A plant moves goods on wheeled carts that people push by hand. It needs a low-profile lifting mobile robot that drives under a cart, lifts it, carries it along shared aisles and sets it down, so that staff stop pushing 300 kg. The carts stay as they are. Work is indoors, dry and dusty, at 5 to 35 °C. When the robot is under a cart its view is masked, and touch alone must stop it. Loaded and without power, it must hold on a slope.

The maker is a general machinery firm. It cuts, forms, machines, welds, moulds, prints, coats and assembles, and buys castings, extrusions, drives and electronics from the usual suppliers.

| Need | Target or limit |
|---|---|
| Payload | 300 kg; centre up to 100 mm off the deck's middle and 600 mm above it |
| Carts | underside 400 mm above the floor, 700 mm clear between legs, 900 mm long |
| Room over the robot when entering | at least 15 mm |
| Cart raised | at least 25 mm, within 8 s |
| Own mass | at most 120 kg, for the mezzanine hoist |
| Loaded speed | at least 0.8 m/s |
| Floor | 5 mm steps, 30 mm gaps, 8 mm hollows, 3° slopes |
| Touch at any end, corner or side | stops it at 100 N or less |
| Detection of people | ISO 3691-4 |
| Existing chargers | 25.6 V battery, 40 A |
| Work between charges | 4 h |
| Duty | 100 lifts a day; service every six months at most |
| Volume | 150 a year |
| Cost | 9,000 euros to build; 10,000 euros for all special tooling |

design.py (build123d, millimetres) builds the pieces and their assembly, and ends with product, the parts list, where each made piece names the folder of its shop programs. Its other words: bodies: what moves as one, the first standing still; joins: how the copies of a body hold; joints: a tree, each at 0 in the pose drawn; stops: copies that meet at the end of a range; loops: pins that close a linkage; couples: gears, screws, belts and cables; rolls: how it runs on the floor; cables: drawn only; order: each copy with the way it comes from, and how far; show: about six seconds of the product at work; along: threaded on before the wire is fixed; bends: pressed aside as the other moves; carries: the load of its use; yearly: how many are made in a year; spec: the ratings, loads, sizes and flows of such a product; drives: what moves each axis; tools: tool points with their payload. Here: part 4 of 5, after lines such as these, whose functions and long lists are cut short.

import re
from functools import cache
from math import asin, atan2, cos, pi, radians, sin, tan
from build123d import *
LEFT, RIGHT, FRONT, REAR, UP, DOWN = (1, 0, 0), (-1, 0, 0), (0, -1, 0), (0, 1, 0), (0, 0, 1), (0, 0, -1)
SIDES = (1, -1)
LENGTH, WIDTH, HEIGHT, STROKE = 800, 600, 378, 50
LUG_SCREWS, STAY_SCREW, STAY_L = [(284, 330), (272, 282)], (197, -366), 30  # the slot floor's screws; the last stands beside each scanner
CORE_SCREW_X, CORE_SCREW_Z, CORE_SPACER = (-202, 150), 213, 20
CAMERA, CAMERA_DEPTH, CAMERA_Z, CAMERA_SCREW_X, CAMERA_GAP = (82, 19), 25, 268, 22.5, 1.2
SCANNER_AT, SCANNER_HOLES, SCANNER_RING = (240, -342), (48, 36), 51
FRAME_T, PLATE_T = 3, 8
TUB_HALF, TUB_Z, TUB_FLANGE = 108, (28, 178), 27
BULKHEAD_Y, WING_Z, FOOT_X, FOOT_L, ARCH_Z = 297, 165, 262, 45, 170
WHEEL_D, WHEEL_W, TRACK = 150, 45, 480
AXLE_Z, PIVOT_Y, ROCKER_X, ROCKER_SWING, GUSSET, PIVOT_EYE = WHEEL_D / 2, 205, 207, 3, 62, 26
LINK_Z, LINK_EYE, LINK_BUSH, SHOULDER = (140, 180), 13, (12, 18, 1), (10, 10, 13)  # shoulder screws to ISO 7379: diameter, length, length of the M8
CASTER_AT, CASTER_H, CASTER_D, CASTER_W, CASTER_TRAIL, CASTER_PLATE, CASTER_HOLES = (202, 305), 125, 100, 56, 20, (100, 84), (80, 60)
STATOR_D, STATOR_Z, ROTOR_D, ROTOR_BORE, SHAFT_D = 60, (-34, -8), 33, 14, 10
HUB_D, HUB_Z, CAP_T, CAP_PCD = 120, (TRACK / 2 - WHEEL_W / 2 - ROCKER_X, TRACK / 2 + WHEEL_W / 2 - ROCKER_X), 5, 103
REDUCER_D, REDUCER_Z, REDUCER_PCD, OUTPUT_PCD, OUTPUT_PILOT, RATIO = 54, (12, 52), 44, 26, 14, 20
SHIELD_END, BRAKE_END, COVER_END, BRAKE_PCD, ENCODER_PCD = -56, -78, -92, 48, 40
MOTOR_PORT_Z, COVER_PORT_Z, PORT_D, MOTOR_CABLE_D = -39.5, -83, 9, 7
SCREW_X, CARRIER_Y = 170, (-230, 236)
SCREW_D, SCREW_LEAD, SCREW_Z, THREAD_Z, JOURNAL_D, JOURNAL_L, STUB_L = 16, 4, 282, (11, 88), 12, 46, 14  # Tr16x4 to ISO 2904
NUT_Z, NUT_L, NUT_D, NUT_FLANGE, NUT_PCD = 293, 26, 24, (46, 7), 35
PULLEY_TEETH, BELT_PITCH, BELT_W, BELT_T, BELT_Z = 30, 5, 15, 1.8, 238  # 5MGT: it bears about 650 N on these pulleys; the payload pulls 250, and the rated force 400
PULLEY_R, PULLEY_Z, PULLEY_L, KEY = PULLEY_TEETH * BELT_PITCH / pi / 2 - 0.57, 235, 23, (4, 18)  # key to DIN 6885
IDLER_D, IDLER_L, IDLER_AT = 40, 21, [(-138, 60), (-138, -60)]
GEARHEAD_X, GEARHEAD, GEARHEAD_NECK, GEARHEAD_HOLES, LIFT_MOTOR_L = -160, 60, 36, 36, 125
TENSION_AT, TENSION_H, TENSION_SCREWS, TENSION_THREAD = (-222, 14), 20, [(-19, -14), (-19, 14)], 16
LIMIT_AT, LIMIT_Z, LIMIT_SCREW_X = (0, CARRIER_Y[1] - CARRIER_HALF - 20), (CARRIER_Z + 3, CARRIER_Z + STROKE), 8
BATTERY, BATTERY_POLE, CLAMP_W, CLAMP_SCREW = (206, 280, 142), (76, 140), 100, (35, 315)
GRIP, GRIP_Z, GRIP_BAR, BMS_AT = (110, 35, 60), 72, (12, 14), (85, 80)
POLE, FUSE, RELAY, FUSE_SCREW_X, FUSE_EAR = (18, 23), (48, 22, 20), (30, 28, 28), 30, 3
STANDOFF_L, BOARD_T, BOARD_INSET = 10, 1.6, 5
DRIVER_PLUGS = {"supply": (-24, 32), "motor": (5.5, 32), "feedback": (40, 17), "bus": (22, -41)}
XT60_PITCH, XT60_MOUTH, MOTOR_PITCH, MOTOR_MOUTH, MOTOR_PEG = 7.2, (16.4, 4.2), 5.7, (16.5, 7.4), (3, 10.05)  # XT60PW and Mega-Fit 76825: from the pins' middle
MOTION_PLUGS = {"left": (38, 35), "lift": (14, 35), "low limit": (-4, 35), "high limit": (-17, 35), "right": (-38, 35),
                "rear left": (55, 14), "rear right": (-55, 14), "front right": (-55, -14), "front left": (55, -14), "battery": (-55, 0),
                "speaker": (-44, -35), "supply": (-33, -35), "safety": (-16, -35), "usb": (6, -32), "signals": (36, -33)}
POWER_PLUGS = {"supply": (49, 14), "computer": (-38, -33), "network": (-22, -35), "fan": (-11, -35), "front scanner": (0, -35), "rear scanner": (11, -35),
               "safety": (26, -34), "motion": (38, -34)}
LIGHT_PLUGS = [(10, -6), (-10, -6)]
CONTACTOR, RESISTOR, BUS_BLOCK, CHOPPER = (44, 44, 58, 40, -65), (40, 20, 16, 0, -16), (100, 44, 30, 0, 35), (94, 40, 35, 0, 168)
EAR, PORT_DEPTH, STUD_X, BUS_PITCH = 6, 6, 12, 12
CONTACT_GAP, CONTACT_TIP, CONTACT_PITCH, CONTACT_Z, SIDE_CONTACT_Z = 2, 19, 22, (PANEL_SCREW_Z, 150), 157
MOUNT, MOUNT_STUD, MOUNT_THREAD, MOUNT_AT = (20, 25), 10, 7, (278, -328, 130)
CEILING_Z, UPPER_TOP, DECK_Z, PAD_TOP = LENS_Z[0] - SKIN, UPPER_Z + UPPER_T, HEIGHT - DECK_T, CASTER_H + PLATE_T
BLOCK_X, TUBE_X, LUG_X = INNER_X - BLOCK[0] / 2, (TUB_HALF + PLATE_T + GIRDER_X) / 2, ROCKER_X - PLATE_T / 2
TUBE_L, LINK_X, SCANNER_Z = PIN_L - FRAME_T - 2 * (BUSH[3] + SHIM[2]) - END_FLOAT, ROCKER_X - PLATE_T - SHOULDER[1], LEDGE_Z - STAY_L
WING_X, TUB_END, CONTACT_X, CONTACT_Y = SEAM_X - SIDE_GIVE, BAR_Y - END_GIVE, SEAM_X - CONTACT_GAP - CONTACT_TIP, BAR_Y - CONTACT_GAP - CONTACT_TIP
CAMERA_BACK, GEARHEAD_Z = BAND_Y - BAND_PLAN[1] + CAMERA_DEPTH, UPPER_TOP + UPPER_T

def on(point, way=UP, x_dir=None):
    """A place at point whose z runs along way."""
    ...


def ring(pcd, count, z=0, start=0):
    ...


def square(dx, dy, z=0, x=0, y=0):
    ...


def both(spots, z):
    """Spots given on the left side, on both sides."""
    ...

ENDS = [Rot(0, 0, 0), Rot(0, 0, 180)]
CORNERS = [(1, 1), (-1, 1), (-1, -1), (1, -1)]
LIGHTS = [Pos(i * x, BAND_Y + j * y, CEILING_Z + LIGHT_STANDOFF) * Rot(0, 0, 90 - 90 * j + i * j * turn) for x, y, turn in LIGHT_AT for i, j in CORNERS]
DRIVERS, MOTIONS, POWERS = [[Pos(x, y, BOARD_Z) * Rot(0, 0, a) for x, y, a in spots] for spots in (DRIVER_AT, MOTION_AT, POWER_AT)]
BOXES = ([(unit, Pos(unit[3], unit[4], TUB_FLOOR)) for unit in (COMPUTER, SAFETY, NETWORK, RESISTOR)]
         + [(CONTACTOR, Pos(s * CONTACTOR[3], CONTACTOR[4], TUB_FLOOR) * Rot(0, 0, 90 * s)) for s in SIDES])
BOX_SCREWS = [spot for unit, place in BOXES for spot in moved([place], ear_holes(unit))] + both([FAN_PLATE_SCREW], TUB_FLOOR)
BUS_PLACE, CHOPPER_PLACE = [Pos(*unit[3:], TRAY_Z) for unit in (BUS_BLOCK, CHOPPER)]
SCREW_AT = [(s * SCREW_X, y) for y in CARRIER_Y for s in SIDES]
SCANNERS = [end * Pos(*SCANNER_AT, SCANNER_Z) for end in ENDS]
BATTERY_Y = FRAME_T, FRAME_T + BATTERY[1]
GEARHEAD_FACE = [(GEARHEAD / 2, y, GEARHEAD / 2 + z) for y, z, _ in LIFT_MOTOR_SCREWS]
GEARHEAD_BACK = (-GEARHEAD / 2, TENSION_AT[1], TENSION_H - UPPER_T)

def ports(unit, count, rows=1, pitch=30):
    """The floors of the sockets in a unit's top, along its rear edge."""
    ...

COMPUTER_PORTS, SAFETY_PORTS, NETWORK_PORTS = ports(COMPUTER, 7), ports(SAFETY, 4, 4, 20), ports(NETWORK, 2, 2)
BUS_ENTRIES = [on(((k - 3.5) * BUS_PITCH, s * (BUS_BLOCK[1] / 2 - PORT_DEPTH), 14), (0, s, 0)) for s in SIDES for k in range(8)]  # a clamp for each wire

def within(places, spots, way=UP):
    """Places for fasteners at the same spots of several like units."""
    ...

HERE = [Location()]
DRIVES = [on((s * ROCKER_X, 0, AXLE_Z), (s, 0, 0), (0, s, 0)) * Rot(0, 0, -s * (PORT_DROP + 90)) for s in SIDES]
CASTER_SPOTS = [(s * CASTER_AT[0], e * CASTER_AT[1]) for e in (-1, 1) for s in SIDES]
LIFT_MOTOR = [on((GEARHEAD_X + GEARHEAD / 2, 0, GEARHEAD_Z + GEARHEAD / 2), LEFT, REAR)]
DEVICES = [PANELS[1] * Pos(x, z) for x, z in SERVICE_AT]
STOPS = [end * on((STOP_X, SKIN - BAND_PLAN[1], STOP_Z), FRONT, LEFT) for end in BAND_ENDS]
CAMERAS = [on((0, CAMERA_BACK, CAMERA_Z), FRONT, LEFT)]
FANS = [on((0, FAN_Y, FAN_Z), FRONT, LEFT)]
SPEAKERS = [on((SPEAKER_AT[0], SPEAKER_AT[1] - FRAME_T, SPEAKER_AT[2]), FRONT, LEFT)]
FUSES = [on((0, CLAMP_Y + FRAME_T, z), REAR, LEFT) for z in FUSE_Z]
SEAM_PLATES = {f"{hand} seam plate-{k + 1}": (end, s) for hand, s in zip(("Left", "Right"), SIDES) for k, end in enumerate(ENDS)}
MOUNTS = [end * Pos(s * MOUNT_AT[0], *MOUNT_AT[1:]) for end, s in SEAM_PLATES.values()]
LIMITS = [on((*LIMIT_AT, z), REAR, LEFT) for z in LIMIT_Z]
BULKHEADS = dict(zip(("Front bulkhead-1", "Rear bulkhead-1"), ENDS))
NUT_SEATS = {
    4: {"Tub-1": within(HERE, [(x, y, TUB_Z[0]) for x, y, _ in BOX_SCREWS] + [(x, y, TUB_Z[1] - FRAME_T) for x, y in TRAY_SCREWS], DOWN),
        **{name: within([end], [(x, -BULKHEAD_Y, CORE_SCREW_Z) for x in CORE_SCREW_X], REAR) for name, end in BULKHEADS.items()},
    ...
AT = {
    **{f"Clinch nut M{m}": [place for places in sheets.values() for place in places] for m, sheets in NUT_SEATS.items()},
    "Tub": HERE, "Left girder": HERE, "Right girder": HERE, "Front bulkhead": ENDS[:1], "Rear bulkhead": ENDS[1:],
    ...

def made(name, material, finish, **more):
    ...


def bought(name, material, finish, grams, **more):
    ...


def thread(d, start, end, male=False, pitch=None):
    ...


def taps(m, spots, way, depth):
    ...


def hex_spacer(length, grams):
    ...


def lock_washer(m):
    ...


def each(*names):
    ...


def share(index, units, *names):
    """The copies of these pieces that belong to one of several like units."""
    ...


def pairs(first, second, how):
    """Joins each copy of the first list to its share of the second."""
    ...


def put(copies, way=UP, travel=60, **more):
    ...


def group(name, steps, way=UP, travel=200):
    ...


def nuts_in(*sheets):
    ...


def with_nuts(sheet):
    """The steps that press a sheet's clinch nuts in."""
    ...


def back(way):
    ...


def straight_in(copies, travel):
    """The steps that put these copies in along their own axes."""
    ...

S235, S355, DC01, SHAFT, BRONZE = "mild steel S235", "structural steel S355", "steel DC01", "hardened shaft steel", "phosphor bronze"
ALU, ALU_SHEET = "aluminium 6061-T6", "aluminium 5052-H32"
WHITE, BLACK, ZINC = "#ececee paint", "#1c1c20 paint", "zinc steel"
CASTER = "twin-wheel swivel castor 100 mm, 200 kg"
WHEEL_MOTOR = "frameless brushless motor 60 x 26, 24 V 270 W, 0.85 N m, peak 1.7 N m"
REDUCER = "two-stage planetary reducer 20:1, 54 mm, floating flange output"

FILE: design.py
BRAKE = "spring-applied brake 56 mm, 0.7 N m, 24 V 7 W"
ENCODER = "incremental encoder kit, 1024 lines and three commutation tracks, 5 V"
IDLER = "smooth idler pulley 40 x 19 with two ball bearings"
GEARHEAD_UNIT = "right-angle gearbox 20:1, 60 mm"
LIFT_MOTOR_UNIT = "brushless motor 60 mm with brake and encoder, 24 V 200 W, 0.64 N m"
SCANNER = "3D laser scanner 360 degrees, 12 V 6.5 W"
DEPTH_CAMERA = "depth camera, USB 5 V 2 W"
STOP_BUTTON = "emergency stop button 16 mm, two normally closed contacts, 24 V 3 A"
DEVICE_THREAD = [thread(22, (0, 0, 0), (0, 0, -14), True, 1)]

PIECES = {
    **made("Tub", S235, BLACK),
    **made("Left girder", S235, BLACK),
    **made("Right girder", S235, BLACK),
    **made("Front bulkhead", S235, BLACK),
    **made("Rear bulkhead", S235, BLACK),
    **made("Tub wall", S235, BLACK),
    **made("Caster pad", S235, BLACK),
    **made("Stop lug", S235, BLACK),
    **made("Floor lug", S235, BLACK),
    **made("Pivot boss", S235, BLACK),
    **made("Rocker plate", S355, BLACK),
    **made("Rear rocker plate", S355, BLACK),
    **made("Rocker tube", S235, BLACK),
    **made("Rocker link", S355, ZINC),
    "Clinch nut M4": dict(bought="CLINCH M4"),
    "Clinch nut M5": dict(bought="CLINCH M5"),
    "Clinch nut M6": dict(bought="CLINCH M6"),
    "Buffer": bought("rubber buffer 20 x 15 with M6 stud", "rubber", "black rubber", 12, threads=[thread(6, (0, 0, 0), (0, 0, -PLATE_T), True)]),
    "Grommet": bought("rubber grommet 20 x 25, for 6 mm plate", "rubber", "black rubber", 3),
    "Bulkhead trim": bought("rubber edge trim for 3 mm sheet, 200 long", "rubber", "black rubber", 4),
    "Tub trim": bought("rubber edge trim for 3 mm sheet, 275 long", "rubber", "black rubber", 6),
    "Pivot bush": bought("flanged bush of oil-filled sintered bronze, 20 x 24 x 22", "phosphor bronze", "bronze", 30),
    "Pivot shim": bought("shim ring DIN 988 20 x 28 x 1", "steel", "steel", 2.4),
    "Link bush": bought("flanged PTFE-lined bush 10 x 12 x 9", "steel", "steel", 3.5),
    "Link screw": bought("shoulder screw ISO 7379 10 x 10, M8", "steel", "blackened steel", 21,
                         threads=[thread(8, (0, 0, -SHOULDER[1]), (0, 0, -sum(SHOULDER[1:])), True)]),
    **made("Pivot pin", SHAFT, "steel"),
    "Pin washer": bought("washer ISO 7094 M8, 28 x 3", "steel", "zinc steel", 13),
    "Pin screw": dict(bought="ISO4762 M8x120"),
    "Caster plate": bought(CASTER, "steel", "zinc steel", 380),
    "Caster fork": bought(CASTER, "steel", "zinc steel", 400),
    "Caster wheels": bought(CASTER, "polyurethane", "dark grey plastic", 500),
    "Caster screw": dict(bought="ISO4762 M8x14"),
    "Caster lock washer": lock_washer(8),
    **made("Drive housing", ALU, "hard anodised aluminium"),
    **made("End shield", ALU, "aluminium"),
    **made("Motor cover", ALU, "aluminium"),
    **made("Wheel hub", ALU, "aluminium"),
    **made("Hub spacer", ALU, "aluminium"),
    **made("Spindle spacer", ALU, "aluminium"),
    **made("Hub cap", ALU, "aluminium"),
    **made("Rotor shaft", "steel C45", "steel"),
    "Stator": bought(WHEEL_MOTOR, "steel", "copper", 430),
    "Stator screw": dict(bought="ISO4026 M4x6"),
    "Rotor": bought(WHEEL_MOTOR, "steel", "steel", 135),
    "Rotor bearing inner": dict(bought="BEARING 6900"),
    "Rotor bearing outer": dict(bought="BEARING 6900"),
    "Wave washer": bought("wave spring washer for bearings, 17 x 21.8 x 0.25, 40 N", "spring steel", "blackened steel", 0.3, flexible=True),
    "Hub bearing inner": bought("ball bearing 6813-2RS C3, 65 x 85 x 10", "steel", "steel", 45),
    "Hub bearing outer": bought("ball bearing 6813-2RS C3, 65 x 85 x 10", "steel", "steel", 80),
    "Hub seal": bought("radial shaft seal 70 x 90 x 7", "rubber NBR", "black rubber", 20),
    "Hub shim": bought("bearing shim ring 80 x 84.8 x 0.5", "steel", "steel", 2.4),
    "Circlip": bought("circlip DIN 471 65 x 2.5", "spring steel", "blackened steel", 20, flexible=True),
    "Reducer case": bought(REDUCER, "steel", "blackened steel", 380, threads=taps(4, ring(REDUCER_PCD, 4, REDUCER_Z[0]), UP, 9)),
    "Reducer input": bought(REDUCER, "steel", "steel", 15),
    "Reducer output": bought(REDUCER, "steel", "steel", 220, threads=taps(5, ring(OUTPUT_PCD, 4, HUB_Z[1]), DOWN, 13)),
    "Reducer dowel": bought("diamond locating pin, head 5 x 5, press shank 4 x 5, hardened", "steel", "steel", 1),
    "Brake body": bought(BRAKE, "steel", "blackened steel", 290, threads=taps(3, ring(ENCODER_PCD, 2, BRAKE_END), UP, 7)),
    "Brake disc": bought(BRAKE, "steel", "steel", 35),
    "Encoder case": bought(ENCODER, "PC", "black plastic", 12),
    "Encoder disc": bought(ENCODER, "aluminium", "aluminium", 4),
    "Tyre": bought("polyurethane tyre 150 x 45 / 120, 92 Shore A", "polyurethane", "dark grey rubber", 340),
    "Cable seal": bought("rubber cable seal 7 x 9 x 10", "rubber NBR", "black rubber", 0.3),
    "Drive screw": dict(bought="ISO4762 M6x16"),
    "Reducer screw": dict(bought="ISO4762 M4x16"),
    "Hub cap screw": dict(bought="ISO4762 M5x16"),
    "Motor screw": dict(bought="ISO4762 M4x55"),
    "Brake screw": dict(bought="ISO4762 M3x28"),
    "Encoder screw": dict(bought="ISO4762 M3x8"),
    **made("Upper plate", ALU, "black anodised aluminium"),
    "Upper plate screw": dict(bought="ISO4762 M6x16"),
    "Upper plate washer": dict(bought="ISO7089 M6"),
    "Hatch trim": bought("rubber edge trim for 6 mm plate, 850 long", "rubber", "black rubber", 23),
    "Front hatch trim": bought("rubber edge trim for 6 mm plate, 760 long", "rubber", "black rubber", 21),
    **made("Screw housing", ALU, "aluminium"),
    "Housing screw": dict(bought="ISO10642 M5x14", finish=ZINC),
    "Thrust bearing seat": bought("thrust ball bearing 51101, 12 x 26 x 9", "steel", "steel", 14),
    "Thrust bearing washer": bought("thrust ball bearing 51101, 12 x 26 x 9", "steel", "steel", 8),
    "Screw bearing inner": bought("double-row ball bearing 3001-2RS, 12 x 28 x 12", "steel", "steel", 10),
    "Screw bearing outer": bought("double-row ball bearing 3001-2RS, 12 x 28 x 12", "steel", "steel", 22),
    "Screw seal": bought("radial shaft seal 20 x 28 x 4", "rubber NBR", "black rubber", 2),
    **made("Lift screw", "steel C45", "steel", threads=[thread(10, (0, 0, -JOURNAL_L - 3), (0, 0, -JOURNAL_L - STUB_L), True)]),
    **made("Lift nut", BRONZE, "bronze"),
    "Lift nut screw": dict(bought="ISO4762 M5x10"),
    "Lift nut lock washer": lock_washer(5),
    "Pulley": bought("timing pulley 30-5MGT-15, bore 12 with keyway", "aluminium", "aluminium", 85),
    "Key": bought("parallel key DIN 6885 A 4 x 4 x 18", "steel", "steel", 2),
    "Pulley nut": dict(bought="ISO7040 M10"),
    "Pulley washer": bought("large washer 4.3 x 15 x 1.2", "steel", "zinc steel", 1.5),
    "Pulley screw": dict(bought="ISO4762 M4x8"),
    "Pulley lock washer": lock_washer(4),
    "Belt": bought("timing belt 5MGT (GT3), 15 wide, 1870 long", "rubber", "black rubber", 110),
    "Idler roller": bought(IDLER, "aluminium", "aluminium", 70),
    "Idler sleeve": bought(IDLER, "steel", "steel", 25),
    **made("Idler spacer", ALU, "aluminium"),
    "Idler screw": dict(bought="ISO4762 M8x65"),
    "Idler nut": dict(bought="ISO7040 M8"),
    **made("Motor plate", ALU, "aluminium"),
    "Slot washer": dict(bought="ISO7089 M5"),
    "Motor plate screw": dict(bought="ISO4762 M5x14"),
    **made("Tension bracket", S235, ZINC),
    "Tension bracket screw": dict(bought="ISO4762 M5x10"),
    "Tension bracket lock washer": lock_washer(5),
    "Tension screw": dict(bought="ISO4762 M5x45"),
    "Gearhead case": bought(GEARHEAD_UNIT, "aluminium", "aluminium", 850,
                            threads=taps(5, square(GEARHEAD_HOLES, GEARHEAD_HOLES), UP, 9) + taps(4, GEARHEAD_FACE, RIGHT, 9) + taps(5, [GEARHEAD_BACK], LEFT, TENSION_THREAD)),
    "Gearhead output": bought(GEARHEAD_UNIT, "steel", "steel", 220, threads=taps(4, [(0, 0, PULLEY_Z + 0.5 - GEARHEAD_Z)], UP, 10)),
    "Gearhead input": bought(GEARHEAD_UNIT, "steel", "steel", 30),
    "Gearhead screw": dict(bought="ISO10642 M5x14", finish=ZINC),
    "Lift motor": bought(LIFT_MOTOR_UNIT, "aluminium", "black paint", 1150),
    "Lift rotor": bought(LIFT_MOTOR_UNIT, "steel", "steel", 270),
    "Lift motor screw": dict(bought="ISO4762 M4x14"),
    **made("Guide bush", BRONZE, "bronze"),
    "Wiper": bought("rod wiper 20 x 26 x 4", "rubber NBR", "black rubber", 1),
    "Guide screw": dict(bought="ISO10642 M5x16", finish=ZINC),
    **made("Guide post", SHAFT, "steel"),
    **made("Stop collar", S235, ZINC),
    **made("Post plate", S235, ZINC),
    "Post screw": dict(bought="ISO4762 M8x20"),
    **made("Front carrier", S235, BLACK),
    **made("Rear carrier", S235, BLACK),
    **made("Limit bracket", DC01, ZINC),
    "Limit bracket screw": dict(bought="ISO7380 M4x10", finish=ZINC),
    "Limit bracket lock washer": lock_washer(4),
    "Limit switch": bought("inductive limit switch 24 V, 4 mm range", "PBT", "orange plastic", 15, threads=taps(3, both([(LIMIT_SCREW_X, 0)], 0), UP, 8)),
    "Limit switch screw": dict(bought="ISO4762 M3x8"),
    **made("Deck", ALU, "anodised aluminium"),
    "Deck screw": dict(bought="ISO10642 M6x14", finish=ZINC),
    **made("Skirt", DC01, WHITE),
    **made("Skirt end", DC01, WHITE),
    **made("Guard", DC01, BLACK),
    "Guard screw": dict(bought="ISO7380 M4x8", finish=ZINC),
    "Guard lock washer": lock_washer(4),
    **made("Front band", DC01, WHITE),
    **made("Rear band", DC01, WHITE),
    **made("Stop plate", DC01, WHITE),
    **made("Side band", DC01, WHITE),
    **made("Band block", ALU, "aluminium"),
    "Band screw": dict(bought="ISO7380 M4x12", finish=ZINC),
    "Block screw": dict(bought="ISO10642 M4x14", finish=ZINC),
    **made("Lens", "acrylic", "#b4b2c4 plastic"),
    "Lens screw": dict(bought="ISO7380 M4x10", finish=ZINC),
    **made("Slot ceiling", DC01, BLACK),
    "Ceiling screw": dict(bought="ISO7380 M4x20", finish=ZINC),
    **made("Slot floor", DC01, BLACK),
    "Floor screw": dict(bought="ISO7380 M4x8", finish="blackened steel"),
    "Floor stay": hex_spacer(STAY_L, 9),
    **made("Front core wall", DC01, BLACK),
    **made("Rear core wall", DC01, BLACK),
    "Core spacer": hex_spacer(CORE_SPACER, 6),
    "Core screw": dict(bought="ISO7380 M4x8", finish=ZINC),
    **made("Front cover", DC01, WHITE),
    **made("Rear cover", DC01, WHITE),
    **made("Side cover", DC01, WHITE),
    **made("Left seam plate", S235, BLACK),
    **made("Right seam plate", S235, BLACK),
    "Rubber mount": bought("rubber mount 20 x 25 with M6 stud and M6 thread, 2 N/mm in shear", "rubber", "black rubber", 22,
                           threads=[thread(6, (0, 0, MOUNT[1]), (0, 0, MOUNT[1] + MOUNT_STUD), True), thread(6, (0, 0, 0), (0, 0, MOUNT_THREAD))]),
    "Mount washer": dict(bought="ISO7089 M6"),
    "Mount screw": dict(bought="ISO4762 M6x10"),
    "Cover screw": dict(bought="ISO7380 M4x6", finish=ZINC),
    **made("Side rail", ALU, "black anodised aluminium"),
    "Rail screw": dict(bought="ISO7380 M4x10", finish=ZINC),
    **made("Front panel", "acrylic", "#e2e8ee plastic"),
    "Panel tape": bought("double-sided foam tape 6 x 0.6, 370 long", "foam", "white rubber", 1),
    **made("Service panel", ALU_SHEET, WHITE),
    **made("Bumper bar", DC01, ZINC),
    "Panel screw": dict(bought="ISO7380 M4x8", finish=ZINC),
    "Service screw": dict(bought="ISO7380 M4x10", finish=ZINC),
    "Service nut": dict(bought="ISO4032 M4"),
    **made("Scanner bracket", S235, BLACK),
    "Bracket screw": dict(bought="ISO4762 M5x8"),
    "Scanner": bought(SCANNER, "aluminium", "aluminium", 235, threads=taps(3, square(*SCANNER_HOLES), UP, 7)),
    "Scanner dome": bought(SCANNER, "PC", "#14406e plastic", 30),
    "Scanner screw": dict(bought="ISO7380 M3x8", finish=ZINC),
    **made("Speaker bracket", S235, BLACK),
    "Speaker": bought("loudspeaker 50 mm, 8 ohm 2 W", "steel", "black plastic", 50),
    "Speaker screw": dict(bought="ISO4762 M3x6"),
    **made("Camera bracket", DC01, BLACK),
    "Camera bracket screw": dict(bought="ISO10642 M4x10", finish=ZINC),
    "Camera": bought(DEPTH_CAMERA, "aluminium", "aluminium", 65, threads=taps(3, both([(CAMERA_SCREW_X, 0)], 0), UP, 6)),
    "Camera face": bought(DEPTH_CAMERA, "glass", "black plastic", 4),
    "Camera screw": dict(bought="ISO4762 M3x8"),
    "Camera lock washer": lock_washer(3),
    "Stop button": bought(STOP_BUTTON, "PA6", "yellow plastic", 16, threads=[thread(16, (0, 0, 0), (0, 0, -12), True, 1)]),
    "Stop button head": bought(STOP_BUTTON, "PA6", "#e8323c plastic", 7),
    "Stop button nut": bought("panel nut M16 x 1", "brass", "nickel", 3, threads=[thread(16, (0, 0, 0), (0, 0, 4), False, 1)]),
    "Isolator": bought("battery isolator switch 32 V 63 A, 22 mm", "PA6", "red plastic", 60, threads=DEVICE_THREAD),
    "Reset button": bought("push button 24 V 1 A, 22 mm", "PA6", "blue plastic", 25, threads=DEVICE_THREAD),
    "Charge socket": bought("charging socket 60 A with two pilot contacts, 22 mm", "PA6", "black plastic", 35, threads=DEVICE_THREAD),
    "Brake release switch": bought("selector switch 24 V 3 A, one closed and one open contact, 22 mm", "PA6", "black plastic", 30, threads=DEVICE_THREAD),
    "USB socket": bought("USB Type-A panel socket, 22 mm", "PA6", "black plastic", 20, threads=DEVICE_THREAD),
    "Signal socket": bought("signal socket 10-pole, 22 mm", "PA6", "black plastic", 25, threads=DEVICE_THREAD),
    "Device nut": bought("panel nut M22 x 1", "brass", "nickel", 6, threads=[thread(22, (0, 0, 0), (0, 0, 5), False, 1)]),
    "Antenna": bought("self-adhesive wireless LAN antenna, 2.4 and 5 GHz", "PC", "black plastic", 5),
    "Contact switch": bought("plunger microswitch 24 V 5 A, two normally closed contacts, 10 mm overtravel, at most 4 N", "PBT", "black plastic", 10),
    "Contact switch screw": dict(bought="ISO4762 M3x14"),
    "Battery": bought("LiFePO4 battery 25.6 V 40 Ah with BMS protection, thermistor and CAN socket", "ABS", "#28466e plastic", 12000),
    **made("Battery clamp", S235, ZINC),
    "Clamp screw": dict(bought="ISO4762 M5x10"),
    "Battery pad": bought("self-adhesive EPDM foam pad 90 x 30 x 8", "foam", "black rubber", 4),
    "Fuse holder": bought("MIDI fuse holder with fuse 58 V 50 A", "PA6", "black plastic", 45),
    "Charge fuse holder": bought("MIDI fuse holder with fuse 58 V 60 A", "PA6", "black plastic", 45),
    "Charge relay": bought("power relay 70 A, coil 24 V 2 W", "PA6", "black plastic", 45),
    "Fuse screw": dict(bought="ISO4762 M4x8"),
    "Computer": bought("fanless navigation computer 12 V 25 W with wireless LAN", "aluminium", "dark grey paint", 1200),
    "Safety controller": bought("programmable two-channel safety controller 24 V 3 W, with two speed monitors and short-circuit-proof 2 A outputs", "PC", "yellow plastic", 280),
    "Network switch": bought("Ethernet switch, 4 ports, 12 V 3 W", "steel", "grey paint", 160),
    "Contactor": bought("DC contactor 80 A with mirror contact, coil 24 V 3 W", "PA6", "black plastic", 190),
    "Precharge resistor": bought("aluminium-housed resistor 10 ohm 25 W", "aluminium", "aluminium", 25),
    "Bus block": bought("distribution block 3-pole 80 A with five blade fuses, 3 x 25, 15 and 10 A", "PA6", "grey plastic", 220),
    "Brake chopper": bought("brake chopper with resistor, opens at 31 V, 400 W for 1 s", "aluminium", "black anodised aluminium", 180),
    "Unit screw": dict(bought="ISO4762 M4x8"),
    **made("Fan plate", S235, ZINC),
    "Fan": bought("fan 60 x 15, 12 V 1.5 W", "PBT", "black plastic", 35),
    "Fan screw": dict(bought="ISO4762 M4x20"),
    **made("Tray", ALU_SHEET, "aluminium"),
    "Tray screw": dict(bought="ISO7380 M4x8", finish=ZINC),
    "Tray trim": bought("rubber edge trim for 2 mm sheet, 380 long", "rubber", "black rubber", 7),
    "Cable entry": bought("split rubber cable entry for two 7 mm cables", "rubber", "black rubber", 7),
    **made("Driver board", "FR4", "green"),
    **made("Motion board", "FR4", "green"),
    **made("Power board", "FR4", "green"),
    **made("Light board", "FR4", "green"),
    "Board standoff": dict(bought="STANDOFF M3x10"),
    "Board screw": dict(bought="ISO7380 M3x6", finish=ZINC),
    "Light standoff": dict(bought="STANDOFF M3x6"),
    "Light screw": dict(bought="ISO7380 M3x6", finish=ZINC),
}

HANDS = [(k, name, s) for k, (name, s) in enumerate(zip(("left", "right"), SIDES))]
CASTER_NAMES = ["front left", "front right", "rear left", "rear right"]
GIRDERS, CARRIERS = each("Left girder", "Right girder"), each("Front carrier", "Rear carrier")
CLINCHED = [(f"Clinch nut M{m}-{k + 1}", sheet) for m, sheets in NUT_SEATS.items() for k, sheet in enumerate(sheet for sheet, places in sheets.items() for _ in places)]
DEVICE_COPIES = each("Isolator", "Reset button", "Charge socket", "Brake release switch", "USB socket", "Signal socket")
ROCKER_PLATES = each("Rocker plate", "Rear rocker plate")  # in the casters' order


def on_rocker(k, rear):
    """What the front and the rear rocker of a side have alike."""
    return share(2 * k + rear, 4, "Rocker tube", "Pivot bush", "Link screw") + share(k + 2 * rear, 4, "Caster pad", "Caster plate", "Caster screw", "Caster lock washer")

BODIES = {
    "frame": ["Tub-1"],
    **{f"{side} rocker": share(k, 2, "Rocker plate", "Drive housing", "End shield", "Motor cover", "Stator", "Stator screw", "Reducer case", "Reducer dowel", "Brake body",
                               "Encoder case", "Circlip", "Hub bearing inner", "Spindle spacer", "Rotor bearing outer", "Wave washer", "Drive screw", "Reducer screw",
                               "Motor screw", "Brake screw", "Encoder screw", "Cable seal") + on_rocker(k, 0) for k, side, _ in HANDS},
    **{f"{side} rear rocker": share(k, 2, "Rear rocker plate") + on_rocker(k, 1) for k, side, _ in HANDS},
    **{f"{side} link": share(k, 2, "Rocker link", "Link bush") for k, side, _ in HANDS},
    **{f"{side} wheel": share(k, 2, "Wheel hub", "Tyre", "Hub cap", "Hub spacer", "Hub shim", "Hub seal", "Hub bearing outer", "Hub cap screw", "Reducer output")
       for k, side, _ in HANDS},
    **{f"{side} rotor": share(k, 2, "Rotor shaft", "Rotor", "Rotor bearing inner", "Reducer input", "Brake disc", "Encoder disc") for k, side, _ in HANDS},
    **{f"{name} swivel": share(k, 4, "Caster fork") for k, name in enumerate(CASTER_NAMES)},
    **{f"{name} caster": share(k, 4, "Caster wheels") for k, name in enumerate(CASTER_NAMES)},
    "lift": each("Deck", "Deck screw", "Skirt", "Skirt end", "Front carrier", "Rear carrier", "Lift nut", "Lift nut screw", "Lift nut lock washer", "Guide post",
                 "Stop collar", "Post plate", "Post screw") + nuts_in("Skirt-1", *CARRIERS),
    **{f"screw {k + 1}": share(k, 4, "Lift screw", "Thrust bearing washer", "Screw bearing inner", "Pulley nut") + share(k, 5, "Pulley", "Key") for k in range(4)},
    "drive pulley": each("Gearhead output", "Pulley washer", "Pulley screw", "Pulley lock washer") + share(4, 5, "Pulley", "Key"),
    "lift rotor": each("Lift rotor", "Gearhead input"),
    **{f"idler {k + 1}": share(k, 2, "Idler roller") for k in range(2)},
}

# Every screw in a metal thread of the running gear, the lift and the frame is set with medium threadlocker.
JOINS = [
    # MAG fillet welds on frame and rockers, spot welds on the stop plates; the skirt is TIG butt welded and ground flush. The beads aren't drawn
    *pairs(each("Tub wall", "Front bulkhead", "Rear bulkhead"), ["Tub-1"], "weld"),
    *[[wall, end, "weld"] for wall in GIRDERS for end in each("Front bulkhead", "Rear bulkhead")],
    *pairs(each("Stop lug"), GIRDERS, "weld"), *pairs(each("Floor lug"), list(BULKHEADS)[::-1], "weld"), *pairs(each("Pivot boss"), ["Tub-1"], "weld"),
    *pairs(each("Caster pad"), ROCKER_PLATES, "weld"), *pairs(each("Rocker tube")[::2] + each("Rocker tube")[1::2], ROCKER_PLATES, "weld"),
    *[[lug, GIRDERS[i < 0], "weld"] for lug, (i, _) in zip(each("Floor lug"), CORNERS)],
    ["Skirt-1", "Skirt end-1", "weld"], *pairs(each("Stop plate"), each("Front band", "Rear band"), "weld"),
    # Nuts and standoffs are clinched: the sheet flows into an undercut in their shanks
    *[[copy, sheet, "press"] for copy, sheet in CLINCHED],
    *pairs(each("Board standoff"), ["Tray-1"], "press"), *pairs(each("Light standoff"), ["Slot ceiling-1"], "press"),
    *[join for part, seat in [("Pivot bush", "Rocker tube"), ("Hub seal", "Wheel hub"), ("Hub bearing outer", "Wheel hub"),
                              ("Rotor bearing inner", "Rotor shaft"), ("Screw bearing outer", "Screw housing"), ("Thrust bearing washer", "Lift screw"),
                              ("Wiper", "Guide bush"), ("Link bush", "Rocker link"), ("Screw seal", "Screw housing"), ("Reducer dowel", "Drive housing")]
      for join in pairs(each(part), each(seat), "press")],
    *pairs(each("Cable seal")[::2], each("Drive housing"), "press"), *pairs(each("Cable seal")[1::2], each("Motor cover"), "press"),
    *pairs(each("Circlip"), each("Drive housing"), "snap"),
    # A wheel maker casts the tyres onto the primed hubs
    *pairs(each("Tyre"), each("Wheel hub"), "glue"),
    # Retaining compound on the rotor
    *pairs(each("Rotor"), each("Rotor shaft"), "glue"),
    # Elastic foam tape between front panel and cover
    *[[tape, sheet, "glue"] for tape in each("Panel tape") for sheet in ("Front panel-1", "Front cover-1")],
    # Antenna and pad are self-adhesive; their film is drawn without thickness
    ["Antenna-1", "Front panel-1", "glue"], ["Battery pad-1", "Battery clamp-1", "glue"],
    # A thin film of elastic glue ties each side cover to its rail
    *pairs(each("Side rail"), each("Side cover"), "glue"),
]


def hinge(name, parent, at, axis, **more):
    return {"name": name, "type": "hinge", "on": parent, "moves": name, "at": at, "axis": axis, **more}


# The bumper ring floats on its rubber mounts, and buttons and switches move; none of these has a joint
JOINTS = [
    # The bogies follow an uneven floor: the wheel rises or falls 11 mm while both casters of its side go the other way.
    *[hinge(f"{side} rocker", "frame", (s * TUBE_X, -PIVOT_Y, AXLE_Z), LEFT, range=[-ROCKER_SWING, ROCKER_SWING], holds_by="load") for _, side, s in HANDS],
    *[hinge(f"{side} rear rocker", "frame", (s * TUBE_X, PIVOT_Y, AXLE_Z), LEFT) for _, side, s in HANDS],
    *[hinge(f"{side} link", f"{side} rocker", (s * (LINK_X + SHOULDER[1] / 2), 0, LINK_Z[0]), LEFT) for _, side, s in HANDS],
    *[hinge(f"{side} wheel", f"{side} rocker", (s * TRACK / 2, 0, AXLE_Z), LEFT) for _, side, s in HANDS],
    *[hinge(f"{side} rotor", f"{side} rocker", (s * (ROCKER_X + STATOR_Z[1]), 0, AXLE_Z), LEFT) for _, side, s in HANDS],
    *[hinge(f"{name} swivel", parent, (x, y, CASTER_H - 11), UP)
      for name, parent, (x, y) in zip(CASTER_NAMES, ["left rocker", "right rocker", "left rear rocker", "right rear rocker"], CASTER_SPOTS)],
    *[hinge(f"{name} caster", f"{name} swivel", (x, y + CASTER_TRAIL, CASTER_D / 2), LEFT) for name, (x, y) in zip(CASTER_NAMES, CASTER_SPOTS)],
    # The limit switches end the stroke. 1 mm further, the beams meet the guide bushes from above, and the stop collars from below.
    {"name": "lift", "type": "slide", "on": "frame", "moves": "lift", "at": (0, CARRIER_Y[0], UPPER_TOP), "axis": UP, "range": [0, STROKE]},
    *[hinge(f"screw {k + 1}", "frame", (x, y, SCREW_Z), DOWN) for k, (x, y) in enumerate(SCREW_AT)],
    hinge("drive pulley", "frame", (GEARHEAD_X, 0, GEARHEAD_Z), DOWN),
    hinge("lift rotor", "frame", tuple(LIFT_MOTOR[0].position), LEFT),
    *[hinge(f"idler {k + 1}", "frame", (x, y, BELT_Z), UP) for k, (x, y) in enumerate(IDLER_AT)],
]

TURN_PER_MM = 360 / SCREW_LEAD
COUPLES = [
    *[{"follows": f"{side} rotor", "drive": f"{side} wheel", "ratio": RATIO, "between": share(k, 2, "Reducer input", "Reducer output"), "unit": True} for k, side, _ in HANDS],
    # The motor turns the drive pulley, the one belt turns all four screws, and they move the deck; here the chain is listed from the deck back
    *[{"follows": f"screw {k + 1}", "drive": "lift", "ratio": TURN_PER_MM, "between": share(k, 4, "Lift screw", "Lift nut")} for k in range(4)],
    {"follows": "drive pulley", "drive": "screw 1", "between": ["Pulley-1", "Pulley-5"], "belt": "Belt-1"},
    *[{"follows": f"idler {k + 1}", "drive": "drive pulley", "between": ["Pulley-5", f"Idler roller-{k + 1}"], "belt": "Belt-1"} for k in range(2)],
    {"follows": "lift rotor", "drive": "drive pulley", "ratio": RATIO, "between": ["Gearhead input-1", "Gearhead output-1"], "unit": True},
]


def rocker_steps(k, side, s):
    """One bogie with its powered wheel, built on the bench and pinned to the frame."""
    out, inward = (s, 0, 0), (-s, 0, 0)
    mine = lambda *names: share(k, 2, *names)
    bearing = lambda kind, n: [mine(f"{kind} bearing inner")[n], mine(f"{kind} bearing outer")[n]]
    hub = [put(mine("Wheel hub")), put(mine("Tyre"), out), put(mine("Hub seal"), inward), put(bearing("Hub", 0), out), put(mine("Hub spacer", "Spindle spacer"), out), put(bearing("Hub", 1), out)]
    rotor = [put(mine("Rotor shaft")), put(mine("Rotor"), inward, 100), put(bearing("Rotor", 0), out), put(bearing("Rotor", 1), inward)]
    unit = [put(mine("Drive housing")), put(mine("Reducer dowel"), out), *group(f"{side} hub", hub, out, 70), put(mine("Circlip"), out, 20),
            put(mine("Reducer case", "Reducer input", "Reducer output"), out), put(mine("Reducer screw"), inward, 80), put(mine("Stator"), inward),
            *straight_in(mine("Stator screw"), 20), *group(f"{side} rotor set", rotor, inward, 90),
            put(mine("Wave washer"), inward), put(mine("End shield"), inward), put(mine("Brake body", "Brake disc"), inward), put(mine("Brake screw"), inward),
            put(mine("Encoder case", "Encoder disc"), inward), put(mine("Encoder screw"), inward), put(mine("Motor cover"), inward), put(mine("Motor screw"), inward, 70),
            *straight_in(mine("Cable seal"), 20), put(mine("Hub shim"), out), put(mine("Hub cap"), out), put(mine("Hub cap screw"), out)]
    link = [put(mine("Rocker link")), put(mine("Link bush"), out, 20)]
    steps = [*arm_steps(k, 0, out), *group(f"{side} powered wheel", unit, out, 120), put(mine("Drive screw"), inward, 110),
             *group(f"{side} rear arm", arm_steps(k, 1, out), REAR, 60), *group(f"{side} link set", link, inward, 30), put(mine("Link screw"), inward, 40)]
    return [*group(f"{side} rocker set", steps, DOWN, 220), put(mine("Pivot shim"), DOWN, 80), put(mine("Pivot pin"), out, 210), put(mine("Pin washer"), out, 90),
            put(mine("Pin screw"), out, 210)]


def arm_steps(k, rear, out):
    """One rocker with its bushes and its caster."""
    caster, bushes = lambda *names: share(k + 2 * rear, 4, *names), share(2 * k + rear, 4, "Pivot bush")
    return [put(ROCKER_PLATES[k + 2 * rear]), put(share(2 * k + rear, 4, "Rocker tube"), back(out), 120), put(caster("Caster pad"), REAR if rear else FRONT),
            put(bushes[0], out), put(bushes[1], back(out)), put(caster("Caster plate", "Caster fork", "Caster wheels"), DOWN, 160),
            put(caster("Caster lock washer"), DOWN, 160), put(caster("Caster screw"), DOWN, 160)]


def screw_steps(k):
    mine = lambda *names: share(k, 4, *names)
    return group(f"screw unit {k + 1}", [
        put(mine("Screw housing")), put(mine("Screw bearing inner", "Screw bearing outer"), DOWN), put(mine("Thrust bearing seat", "Thrust bearing washer")),
        put(mine("Lift screw"), UP, 90), put(mine("Screw seal"), UP, 100),
        put(share(k, 5, "Key"), LEFT, 40), put(share(k, 5, "Pulley"), DOWN), put(mine("Pulley nut"), DOWN)], DOWN, 110)


def scanner_steps(k, way):
    steps = [*with_nuts(f"Scanner bracket-{k + 1}"), put(share(k, 2, "Scanner", "Scanner dome")), put(share(k, 2, "Scanner screw"), DOWN), put(share(k, 2, "Floor stay"))]
    return [*group(f"scanner {k + 1}", steps, way, 120), put(share(k, 3, "Bracket screw"), back(way), 20)]


def band_steps(k, band, way):
    steps = [put(band), put(share(k, 2, "Stop plate"), back(way)), put(share(k, 2, "Stop button", "Stop button head"), way), put(share(k, 2, "Stop button nut"), back(way))]
    return group(f"band {k + 1}", steps, way, 90)


def cover_steps(k, cover, panel_steps, way):
    steps = [put(cover), *panel_steps, *group(f"bar {k + 1}", with_nuts(f"Bumper bar-{k + 1}"), back(way), 60), put(share(k, 2, "Panel screw"), way)]
    return group(f"cover {k + 1}", steps, way, 100)


def seam_steps(k, plate):
    steps = [*with_nuts(plate), put(share(k, 4, "Rubber mount"), DOWN, 15)]
    return group(f"seam {k + 1}", steps, LEFT if MOUNTS[k].position.X > 0 else RIGHT, 60)


def on_side(name, s):
    return [copy for copy, place in zip(each(name), AT[name]) if place.position.X * s > 0]


FRAME_STEPS = [
    *with_nuts("Tub-1"), put("Tub wall-1", UP, 160), *[step for k, wall in enumerate([*BULKHEADS, *GIRDERS]) for step in group(f"wall {k + 1}", with_nuts(wall), UP, 260)],
    put(each("Stop lug"), DOWN, 200), *[step for k, lug in enumerate(each("Floor lug")) for step in group(f"lug {k + 1}", with_nuts(lug), UP, 60)],
    *[put(on_side("Pivot boss", s), (s, 0, 0), 40) for s in SIDES],
    *[put(share(k, 2, "Bulkhead trim"), way, 20) for k, way in enumerate((FRONT, REAR))], *straight_in(each("Tub trim"), 20), put(each("Buffer"), DOWN, 200),
]
TRAY_STEPS = [
    *with_nuts("Tray-1"), put(each("Board standoff"), DOWN), put(each("Tray trim", "Cable entry")),
    put(each("Driver board", "Motion board", "Power board", "Bus block", "Brake chopper")), put(each("Board screw") + each("Unit screw")[len(BOX_SCREWS):]),
]
LIFT_DRIVE_STEPS = [
    put("Motor plate-1"), put(each("Gearhead case", "Gearhead output", "Gearhead input"), UP, 90), put(each("Gearhead screw"), DOWN, 80),
    put(each("Lift motor", "Lift rotor"), LEFT), put(each("Lift motor screw"), LEFT, 140),
]
CEILING_STEPS = [
    put("Slot ceiling-1"), put(each("Light standoff"), DOWN), put(each("Lens", "Light board")), put(each("Light screw")), put(each("Lens screw"), DOWN),
]
LIFT_STEPS = [
    put("Upper plate-1"), put(each("Hatch trim", "Front hatch trim", "Grommet")), *[step for k in range(4) for step in screw_steps(k)], put(each("Housing screw"), UP, 100),
    *group("lift drive", LIFT_DRIVE_STEPS, UP, 100), put("Key-5", LEFT, 40), put("Pulley-5", DOWN), put("Pulley washer-1", DOWN),
    put("Pulley lock washer-1", DOWN), put("Pulley screw-1", DOWN),
    put(each("Idler spacer"), DOWN, 80), *[put(share(k, 2, "Idler roller", "Idler sleeve"), DOWN) for k in range(2)], put(each("Idler screw"), DOWN, 80), put(each("Idler nut")),
    put(each("Slot washer")[:4], UP, 80), put(each("Motor plate screw"), UP, 80),
    put("Tension bracket-1"), put(each("Tension bracket lock washer")), put(each("Tension bracket screw")), put("Tension screw-1", RIGHT),
    put(each("Guide bush")), put(each("Wiper", "Guide screw")),
    *[put(copy, UP, 84, lead=SCREW_LEAD, at=(x, y, NUT_Z)) for copy, (x, y) in zip(each("Lift nut"), SCREW_AT)],
    *group("limit switches", [put("Limit bracket-1"), put(each("Limit switch"), REAR), put(each("Limit switch screw"), FRONT)], UP, 90),
    put(each("Limit bracket lock washer"), UP, 90), put(each("Limit bracket screw"), UP, 90),
    *group("front beam", with_nuts(CARRIERS[0]), UP, 90), *group("rear beam", with_nuts(CARRIERS[1]), UP, 90), put(each("Guide post"), DOWN, 110),
    put(each("Post plate", "Lift nut lock washer"), UP, 90), put(each("Lift nut screw") + each("Post screw")[:2], UP, 90), put(each("Stop collar"), DOWN), put(each("Post screw")[2:], DOWN),
    # The screws are turned singly until both beams are level. Then the closed belt is slipped on from below, and tensioned by the draw screw
    {"put": ["Belt-1"], "in_place": "wound"},
    *group("camera set", [*with_nuts("Camera bracket-1"), put(each("Camera", "Camera face"), FRONT), put(each("Camera lock washer"), REAR),
                          put(each("Camera screw"), REAR)], DOWN),
    put(each("Band block"), DOWN), put(each("Block screw", "Camera bracket screw")), *group("ceiling", CEILING_STEPS, DOWN, 100), put(each("Ceiling screw"), DOWN),
]
DECK_STEPS = [
    *with_nuts("Skirt-1"), put("Skirt end-1", FRONT), put("Deck-1"), put(each("Deck screw")[:8]),
]
ORDER = [
    *FRAME_STEPS, *[step for hand in HANDS for step in rocker_steps(*hand)],
    *straight_in(each("Contact switch"), 30), *straight_in(each("Contact switch screw"), 30),
    put(each("Safety controller", "Network switch", "Contactor", "Precharge resistor"), UP, 270), put("Computer-1", FRONT, 200),
    *group("fan set", [*with_nuts("Fan plate-1"), put("Fan-1", FRONT), put(each("Fan screw"), FRONT)], FRONT, 80), put(each("Unit screw")[:len(BOX_SCREWS)], UP, 270),
    put("Battery-1", REAR, 400),
    *group("clamp set", [*with_nuts("Battery clamp-1"), put("Battery pad-1", FRONT), put(each("Fuse holder", "Charge fuse holder", "Charge relay"), REAR),
                         put(each("Fuse screw"), REAR)], REAR, 150),
    put(each("Slot washer")[4:], UP, 270), put(each("Clamp screw"), UP, 270),
    *group("electronics", TRAY_STEPS, UP, 130), put(each("Tray screw"), UP, 120), *scanner_steps(0, FRONT), *scanner_steps(1, REAR),
    *group("speaker set", [*with_nuts("Speaker bracket-1"), put("Speaker-1", FRONT), put(each("Speaker screw"), FRONT)], FRONT, 100), put(each("Bracket screw")[4:], REAR, 20),
    put("Slot floor-1", UP, 120), put(each("Floor screw")),
    *[step for k, wall, way in ((0, "Front core wall-1", FRONT), (1, "Rear core wall-1", REAR))
      for step in (put(share(k, 2, "Core spacer"), way, 20), put(wall, UP, 100), put(share(k, 2, "Core screw"), way, 20))],
    *group("lift module", LIFT_STEPS, UP, 130), put(each("Upper plate washer"), UP, 100), put(each("Upper plate screw"), UP, 100),
    put(each("Guard"), UP, 100), put(each("Guard lock washer"), UP, 100), put(each("Guard screw"), UP, 100),
    *group("deck set", DECK_STEPS, UP, 90), put(each("Deck screw")[8:]),
    *band_steps(0, "Front band-1", FRONT), *band_steps(1, "Rear band-1", REAR),
    *[step for k, plate in enumerate(SEAM_PLATES) for step in seam_steps(k, plate)], put(each("Mount washer"), DOWN, 140), put(each("Mount screw"), DOWN, 140),
    *cover_steps(0, "Front cover-1", [put(each("Panel tape"), REAR), put("Front panel-1", REAR), put("Antenna-1", REAR)], FRONT),
    *cover_steps(1, "Rear cover-1", [put("Service panel-1", FRONT), put(each("Service screw"), REAR), put(each("Service nut"), FRONT),
                                     put(DEVICE_COPIES, REAR), put(each("Device nut"), FRONT)], REAR),
    *[step for k, _, s in HANDS for step in (put(share(k, 2, "Side band", "Side cover"), (s, 0, 0)), put(share(k, 2, "Side rail"), (s, 0, 0)),
                                           put(on_side("Band screw", s) + on_side("Cover screw", s) + on_side("Rail screw", s), (s, 0, 0)))],
]


# ---- Wiring. A terminal is a place whose z is the way its cable leaves.
def plugs(board, sockets):
    return {name: board * Pos(x, y, BOARD_T) for name, (x, y) in sockets.items()}


def driver_plugs(board):
    """Supply and motor leave their sockets level."""
    (x, y), (u, v) = DRIVER_PLUGS["supply"], DRIVER_PLUGS["motor"]
    poles = {name: board * on((x + s * XT60_PITCH / 2, y + XT60_MOUTH[0], BOARD_T + XT60_MOUTH[1]), REAR) for name, s in zip(("plus", "minus"), SIDES)}
    return {**plugs(board, DRIVER_PLUGS), **poles, "motor": board * on((u, v + MOTOR_MOUTH[0], BOARD_T + MOTOR_MOUTH[1]), REAR)}


def lead(d, colour, start, moves, end, body="frame"):
    """A cable between two terminals. Each word of moves goes on to the next corner; a letter without a number takes the end's coordinate.
    Its last two bends and its end lie on body."""
    corners, through = [start.position], [["frame", start.position, start.z_axis.direction]]
    for word in moves.split():
        at = dict(zip("xyz", corners[-1]))
        at.update({axis: float(value) if value else dict(zip("xyz", end.position))[axis] for axis, value in re.findall(r"([xyz])([-\d.]*)", word)})
        corners.append(Vector(*at.values()))
    for before, corner, after in zip(corners, corners[1:], corners[2:] + [end.position]):
        a, b = (corner - before).normalized(), (after - corner).normalized()
        turn, radius = radians(a.get_angle(b)), BEND * d
        middle = corner + (b - a).normalized() * radius * (1 / cos(turn / 2) - 1)
        for point, way in ((corner - a * radius * tan(turn / 2), a), (middle, (a + b).normalized()), (corner + b * radius * tan(turn / 2), b)):
            if (point - through[-1][1]).length > 1:
                through.append(["frame", point, way])
    through.append(["frame", end.position, -end.z_axis.direction])
    for point in through[-7:]:
        point[0] = body
    return {"d": d, "finish": f"{colour} rubber", "through": [[on_body, tuple(point), tuple(way)] for on_body, point, way in through]}


BEND = 3.5  # radius, in cable diameters
WHEEL_LOOP = "z155 xy98z90 z55 y66z37"  # from the tray round behind the motor, and up into its port
LEFT_DRIVER, RIGHT_DRIVER, LIFT_DRIVER = [driver_plugs(place) for place in DRIVERS]
MOTION, POWER = plugs(MOTIONS[0], MOTION_PLUGS), plugs(POWERS[0], POWER_PLUGS)
TAP = within([POWER["supply"]], [(0, s * 2.5, 0) for s in SIDES])
PC, SAFE, LAN = [[place * Pos(*port) for port in spots] for (_, place), spots in zip(BOXES, (COMPUTER_PORTS, SAFETY_PORTS, NETWORK_PORTS))]
BUS, DUMP = [BUS_PLACE * entry for entry in BUS_ENTRIES], within([CHOPPER_PLACE], ports(CHOPPER, 2))
STUDS = within(AT["Contactor"], both([(STUD_X, 0)], CONTACTOR[2]))
COILS = within(AT["Contactor"], [(0, -15, CONTACTOR[2] - 8)])
PRECHARGE = within(AT["Precharge resistor"], both([(15, 0)], RESISTOR[2]))
STUD_LUGS = within(AT["Contactor"][1:], [(s * STUD_X, 6, CONTACTOR[2] - 4) for s in SIDES], REAR)
(FUSE_OUT, FUSE_IN), (CHARGE_FUSE_IN, CHARGE_FUSE_OUT), (RELAY_OUT, RELAY_IN) = [
    [place * on((s * size[0] / 2, 0, 12), (s, 0, 0)) for s in SIDES] for place, size in zip(FUSES, (FUSE, FUSE, RELAY))]
RELAY_COIL, BMS = FUSES[2] * Pos(0, 0, RELAY[2]), on((BMS_AT[0], BATTERY_Y[1] - PORT_DEPTH, BMS_AT[1]), REAR)
PLUS = on((POLE[0] / 2 - BATTERY_POLE[0], FUSE_IN.position.Y, BATTERY_POLE[1]), LEFT)
MINUS = on((BATTERY_POLE[0], BATTERY_Y[1] + POLE[1], BATTERY_POLE[1]), REAR)
CHARGE_MINUS, CHARGE_PLUS = within(HERE, both([(BATTERY_POLE[0], FUSE_IN.position.Y)], BATTERY_POLE[1] - POLE[0] / 2), DOWN)
ISOLATOR_IN, ISOLATOR_OUT = within(DEVICES[:1], [(0, -5, -34), (0, 5, -34)], DOWN)
RESET, _, RELEASE, USB, SIGNALS = within(DEVICES[1:], [(0, 0, -34)], DOWN)
CHARGE = within(DEVICES[2:3], square(10, 10, -34), DOWN)
WINDINGS, ENCODERS = within(DRIVES, [(0, 27.5, MOTOR_PORT_Z)], REAR), within(DRIVES, [(0, 16.5, COVER_PORT_Z)], REAR)
LIFT_WINDING, LIFT_ENCODER = within(LIFT_MOTOR, [(GEARHEAD / 2 - 1.5, 0, LIFT_MOTOR_L - 40), (24, 0, LIFT_MOTOR_L - 10)], LEFT)
SCANNER_LEADS = within(SCANNERS, [(-32.5, y, 13) for y in (-8, 8)], RIGHT)
STOP_LEADS, LIMIT_LEADS = within(STOPS, [(0, 0, -28)], DOWN), within(LIMITS, [(13, 0, 9)], LEFT)
# At each end, for each side: the upper switch's three leads and its underside, the lower switch's top, and the back of the switch on the wing
BUMPERS = [[[end * on((s * (TUB_HALF + 5), y - CONTACT_Y, z), way) for y, z, way in (
    (8, CONTACT_Z[1] + 7, REAR), (8, CONTACT_Z[1] - 7, REAR), (8, CONTACT_Z[1], REAR), (0, CONTACT_Z[1] - 15, DOWN), (0, CONTACT_Z[0] + 15, UP))]
    + [end * on((s * (CONTACT_X - 8), 5 - BULKHEAD_Y, SIDE_CONTACT_Z), (-s, 0, 0))] for s in SIDES] for end in ENDS]
# At each corner: the side board's two plugs, and the end board's
LIGHT_LEADS = [[board * Pos(*LIGHT_PLUGS[way < 0], BOARD_T) for board, way in ((side, i * j), (side, -i * j), (end, i * j))] for (i, j), side, end in zip(CORNERS, LIGHTS, LIGHTS[4:])]
CAMERA_LEAD, FAN_LEAD, SPEAKER_LEAD = CAMERAS[0] * on((0, 0, 0), DOWN), FANS[0] * on((30, 0, 7.5), LEFT), SPEAKERS[0] * on((14, 0, -12.5), LEFT)
ANTENNA_LEAD = AT["Antenna"][0] * Pos(0, 0, 1.5)

PAYLOAD = 300
product = {
    "name": "Low-profile lifting mobile robot, 300 kg",
    "yearly": 150,
    "pieces": PIECES,
    "bodies": BODIES,
    "joins": JOINS,
    "joints": JOINTS,
    "couples": COUPLES,
    "loops": [{"between": [f"{side} link", f"{side} rear rocker"], "at": (s * (LINK_X + SHOULDER[1] / 2), 0, LINK_Z[1]), "axis": LEFT} for _, side, s in HANDS],
    "stops": [{"joint": f"{side} rocker", "at": angle, "between": [plate, stop]} for k, side, _ in HANDS
              for angle, plate, stop in zip((-ROCKER_SWING, ROCKER_SWING), ROCKER_PLATES[k::2], ("Front bulkhead-1", share(k, 2, "Stop lug")[1]))],
    "bends": [[buffer, plate] for k in range(2) for buffer, plate in zip(share(k, 2, "Buffer"), ROCKER_PLATES[k::2])],
    # Wheel: 0.85 N m x 20 x 0.9 = 15 N m, and 2550 rpm give 1 m/s. Lift: 0.64 N m x 20 x 0.8 on screws of 33% give 5 kN; 3000 rpm give 10 mm/s.
    "drives": [*[{"joint": f"{side} wheel", "by": share(k, 2, "Stator", "Rotor"), "rated": 15, "peak": 30, "speed": 764, "brake": True} for k, side, _ in HANDS],
               {"joint": "lift", "by": ["Lift motor-1", "Lift rotor-1"], "rated": 5000, "peak": 8000, "speed": 10, "brake": True}],
    "tools": [{"on": "Deck-1", "at": (0, 0, HEIGHT), "payload_kg": PAYLOAD}],
    "carries": [{"on": ["Deck-1"], "newtons": PAYLOAD * 9.81}],
    "rolls": {"along": FRONT, "wheels": [[f"{side} wheel", f"Tyre-{k + 1}"] for k, side, _ in HANDS]
              + [[f"{name} caster", f"Caster wheels-{k + 1}"] for k, name in enumerate(CASTER_NAMES)]},
    # Rails
    #   Battery  25.6 V, 40 Ah: plus through the 50 A fuse and the isolator to the bus block, minus straight to it (10 mm2). Its BMS reports to the motion board over CAN.
    #   Charge   40 A, 8 mm2: 60 A socket, 70 A relay, 60 A fuse, battery, so that it charges when switched off. The charger closes the relay through one pilot
    #            contact; without it the socket is dead. The other pilot tells the safety controller, which keeps the contactors open. The charger also powers a flat robot.
    #   Drives   25.6 V, 32 A and 60 A for seconds: bus block, both contactors in series, back to its third pole, and by 25 A fuses to the three drivers (4 mm2, XT60).
    #            The first contactor closes 0.3 s ahead and fills the drivers' 4080 uF through the 10 ohm resistor across the second (2.6 A, 41 ms).
    #            The chopper (15 A fuse, 2.5 mm2) holds this pole under 31 V when the battery doesn't take the 200 J of a stop.
    #   Control  25.6 V, 6 A: bus block, 10 A fuse, 2.5 mm2, power board, which fuses 3 A each for the safety controller and the motion board.
    #   12 V 3 A for the computer, and 12 V 3 A for scanners, network switch and fan: the power board's two converters.
    #   LOGIC    25.6 V from the motion board, by the bus cables: each driver makes its 5 and 3.3 V from it, so it keeps its count through a stop.
    #   GATES, BRAKES, RELEASE  25.6 V, 2 A outputs of the safety controller, which the motion board passes to the bus cables as plain copper.
    #            GATES alone feeds the drivers' 12 V gate supply, and BRAKES their brake switches; a turning motor can feed neither.
    # Loads and inputs
    #   Wheel motors (11 A, 22 A peak) and lift motor (10 A, 16 A peak): each its driver's motor socket, 2 x 23 A a phase, 3 x 1.5 mm2.
    #   Their brakes (0.3 A) and encoders with commutation tracks: the same driver's feedback socket, 9 x 0.25 mm2.
    #   A branch of each wheel's feedback plug gives the safety controller that wheel's speed twice: from the encoder's lines and from its commutation tracks.
    #   Emergency stop. Both stop buttons and the twelve contact switches, on two channels each: the safety controller. It cuts both contactors, GATES and BRAKES,
    #   so the brakes fall in whatever the drivers' programs do, until the reset button is pressed. It resets only if both mirror contacts have closed. The computer stays on.
    #   Obstacle stop. When the computer's pulsed line no longer says that the scanners' field is clear, the motors brake at 0.6 m/s2 (0.83 m from 1 m/s) and stay on;
    #   2 s after the field has cleared, the robot drives on by itself. The safety controller watches ramp and standstill, and makes an emergency stop only if one isn't kept.
    #   Creep. While a second line says that the field is muted, under a cart or at a dock, it allows 0.05 m/s and 0.1 rad/s, and no more. From that speed the brakes stop the loaded
    #   robot in 7 mm down a 3 degree slope, their delay included, and the bumper has 8 left.
    #   The brake release switch is an input of the safety controller too. While it is on, contactors and GATES stay off and no reset is taken;
    #   RELEASE then lifts the wheels' brakes, for pushing, and falls when a stop button is pressed.
    #   Scanners: Ethernet to the switch, 12 V from the power board. Camera (5 V from USB), antenna, USB socket and motion board: the computer. Fan: the power board.
    #   Limit switches, signal socket, lights, speaker and the safety controller's state: the motion board, which commands the drivers over CAN.
    # Cables that run together are tied into looms. Those of the covers have slack and a plug, and those of the lift module a plug under its hatches.
    # Ties, slack and plugs aren't drawn, but each lead runs straight for its plug's length
    "cables": [
        # battery, charging and drive rails
        lead(6, "red", PLUS, "", FUSE_IN),
        lead(6, "red", FUSE_OUT, "x35 xz", ISOLATOR_IN),
        lead(6, "red", ISOLATOR_OUT, "y290 z205 y130 x25 xy115z", BUS[4]),
        lead(6, "black", MINUS, "y340 z180 y240z210 y125 xz", BUS[5]),
        lead(5, "red", CHARGE[0], "y320 yz", RELAY_IN),
        lead(5, "red", RELAY_OUT, "x44 z", CHARGE_FUSE_IN),
        lead(5, "red", CHARGE_FUSE_OUT, "x", CHARGE_PLUS),
        lead(5, "black", CHARGE[3], "y340 z110 x y", CHARGE_MINUS),
        lead(3, "grey", CHARGE[1], "y350 xz", RELAY_COIL),
        lead(6, "red", BUS[13], "y-5 xy", STUDS[0]),
        lead(6, "red", STUDS[1], "z110 x", STUDS[2]),
        lead(6, "red", STUDS[3], "z xy-30", BUS[10]),
        lead(3, "red", PRECHARGE[0], "z y", STUD_LUGS[0]),
        lead(3, "red", PRECHARGE[1], "z y", STUD_LUGS[1]),
        lead(4, "red", BUS[15], "y-20 xz", LEFT_DRIVER["plus"]),
        lead(4, "black", BUS[14], "y-25 xz", LEFT_DRIVER["minus"]),
        lead(4, "red", BUS[9], "y-10 x-105 x-125z210 xz", RIGHT_DRIVER["plus"]),
        lead(4, "black", BUS[8], "y5 x-50y-5z x", RIGHT_DRIVER["minus"]),
        lead(4, "red", BUS[6], "y100 x40yz", LIFT_DRIVER["plus"]),
        lead(4, "black", BUS[7], "y90 x50yz", LIFT_DRIVER["minus"]),
        lead(3, "red", BUS[2], "y125 xz230 y", DUMP[1]),
        lead(3, "black", BUS[3], "y130 z230 xy", DUMP[0]),
        lead(3, "red", BUS[0], "y z225 x", TAP[0]),
        lead(3, "black", BUS[1], "y z225 x", TAP[1]),
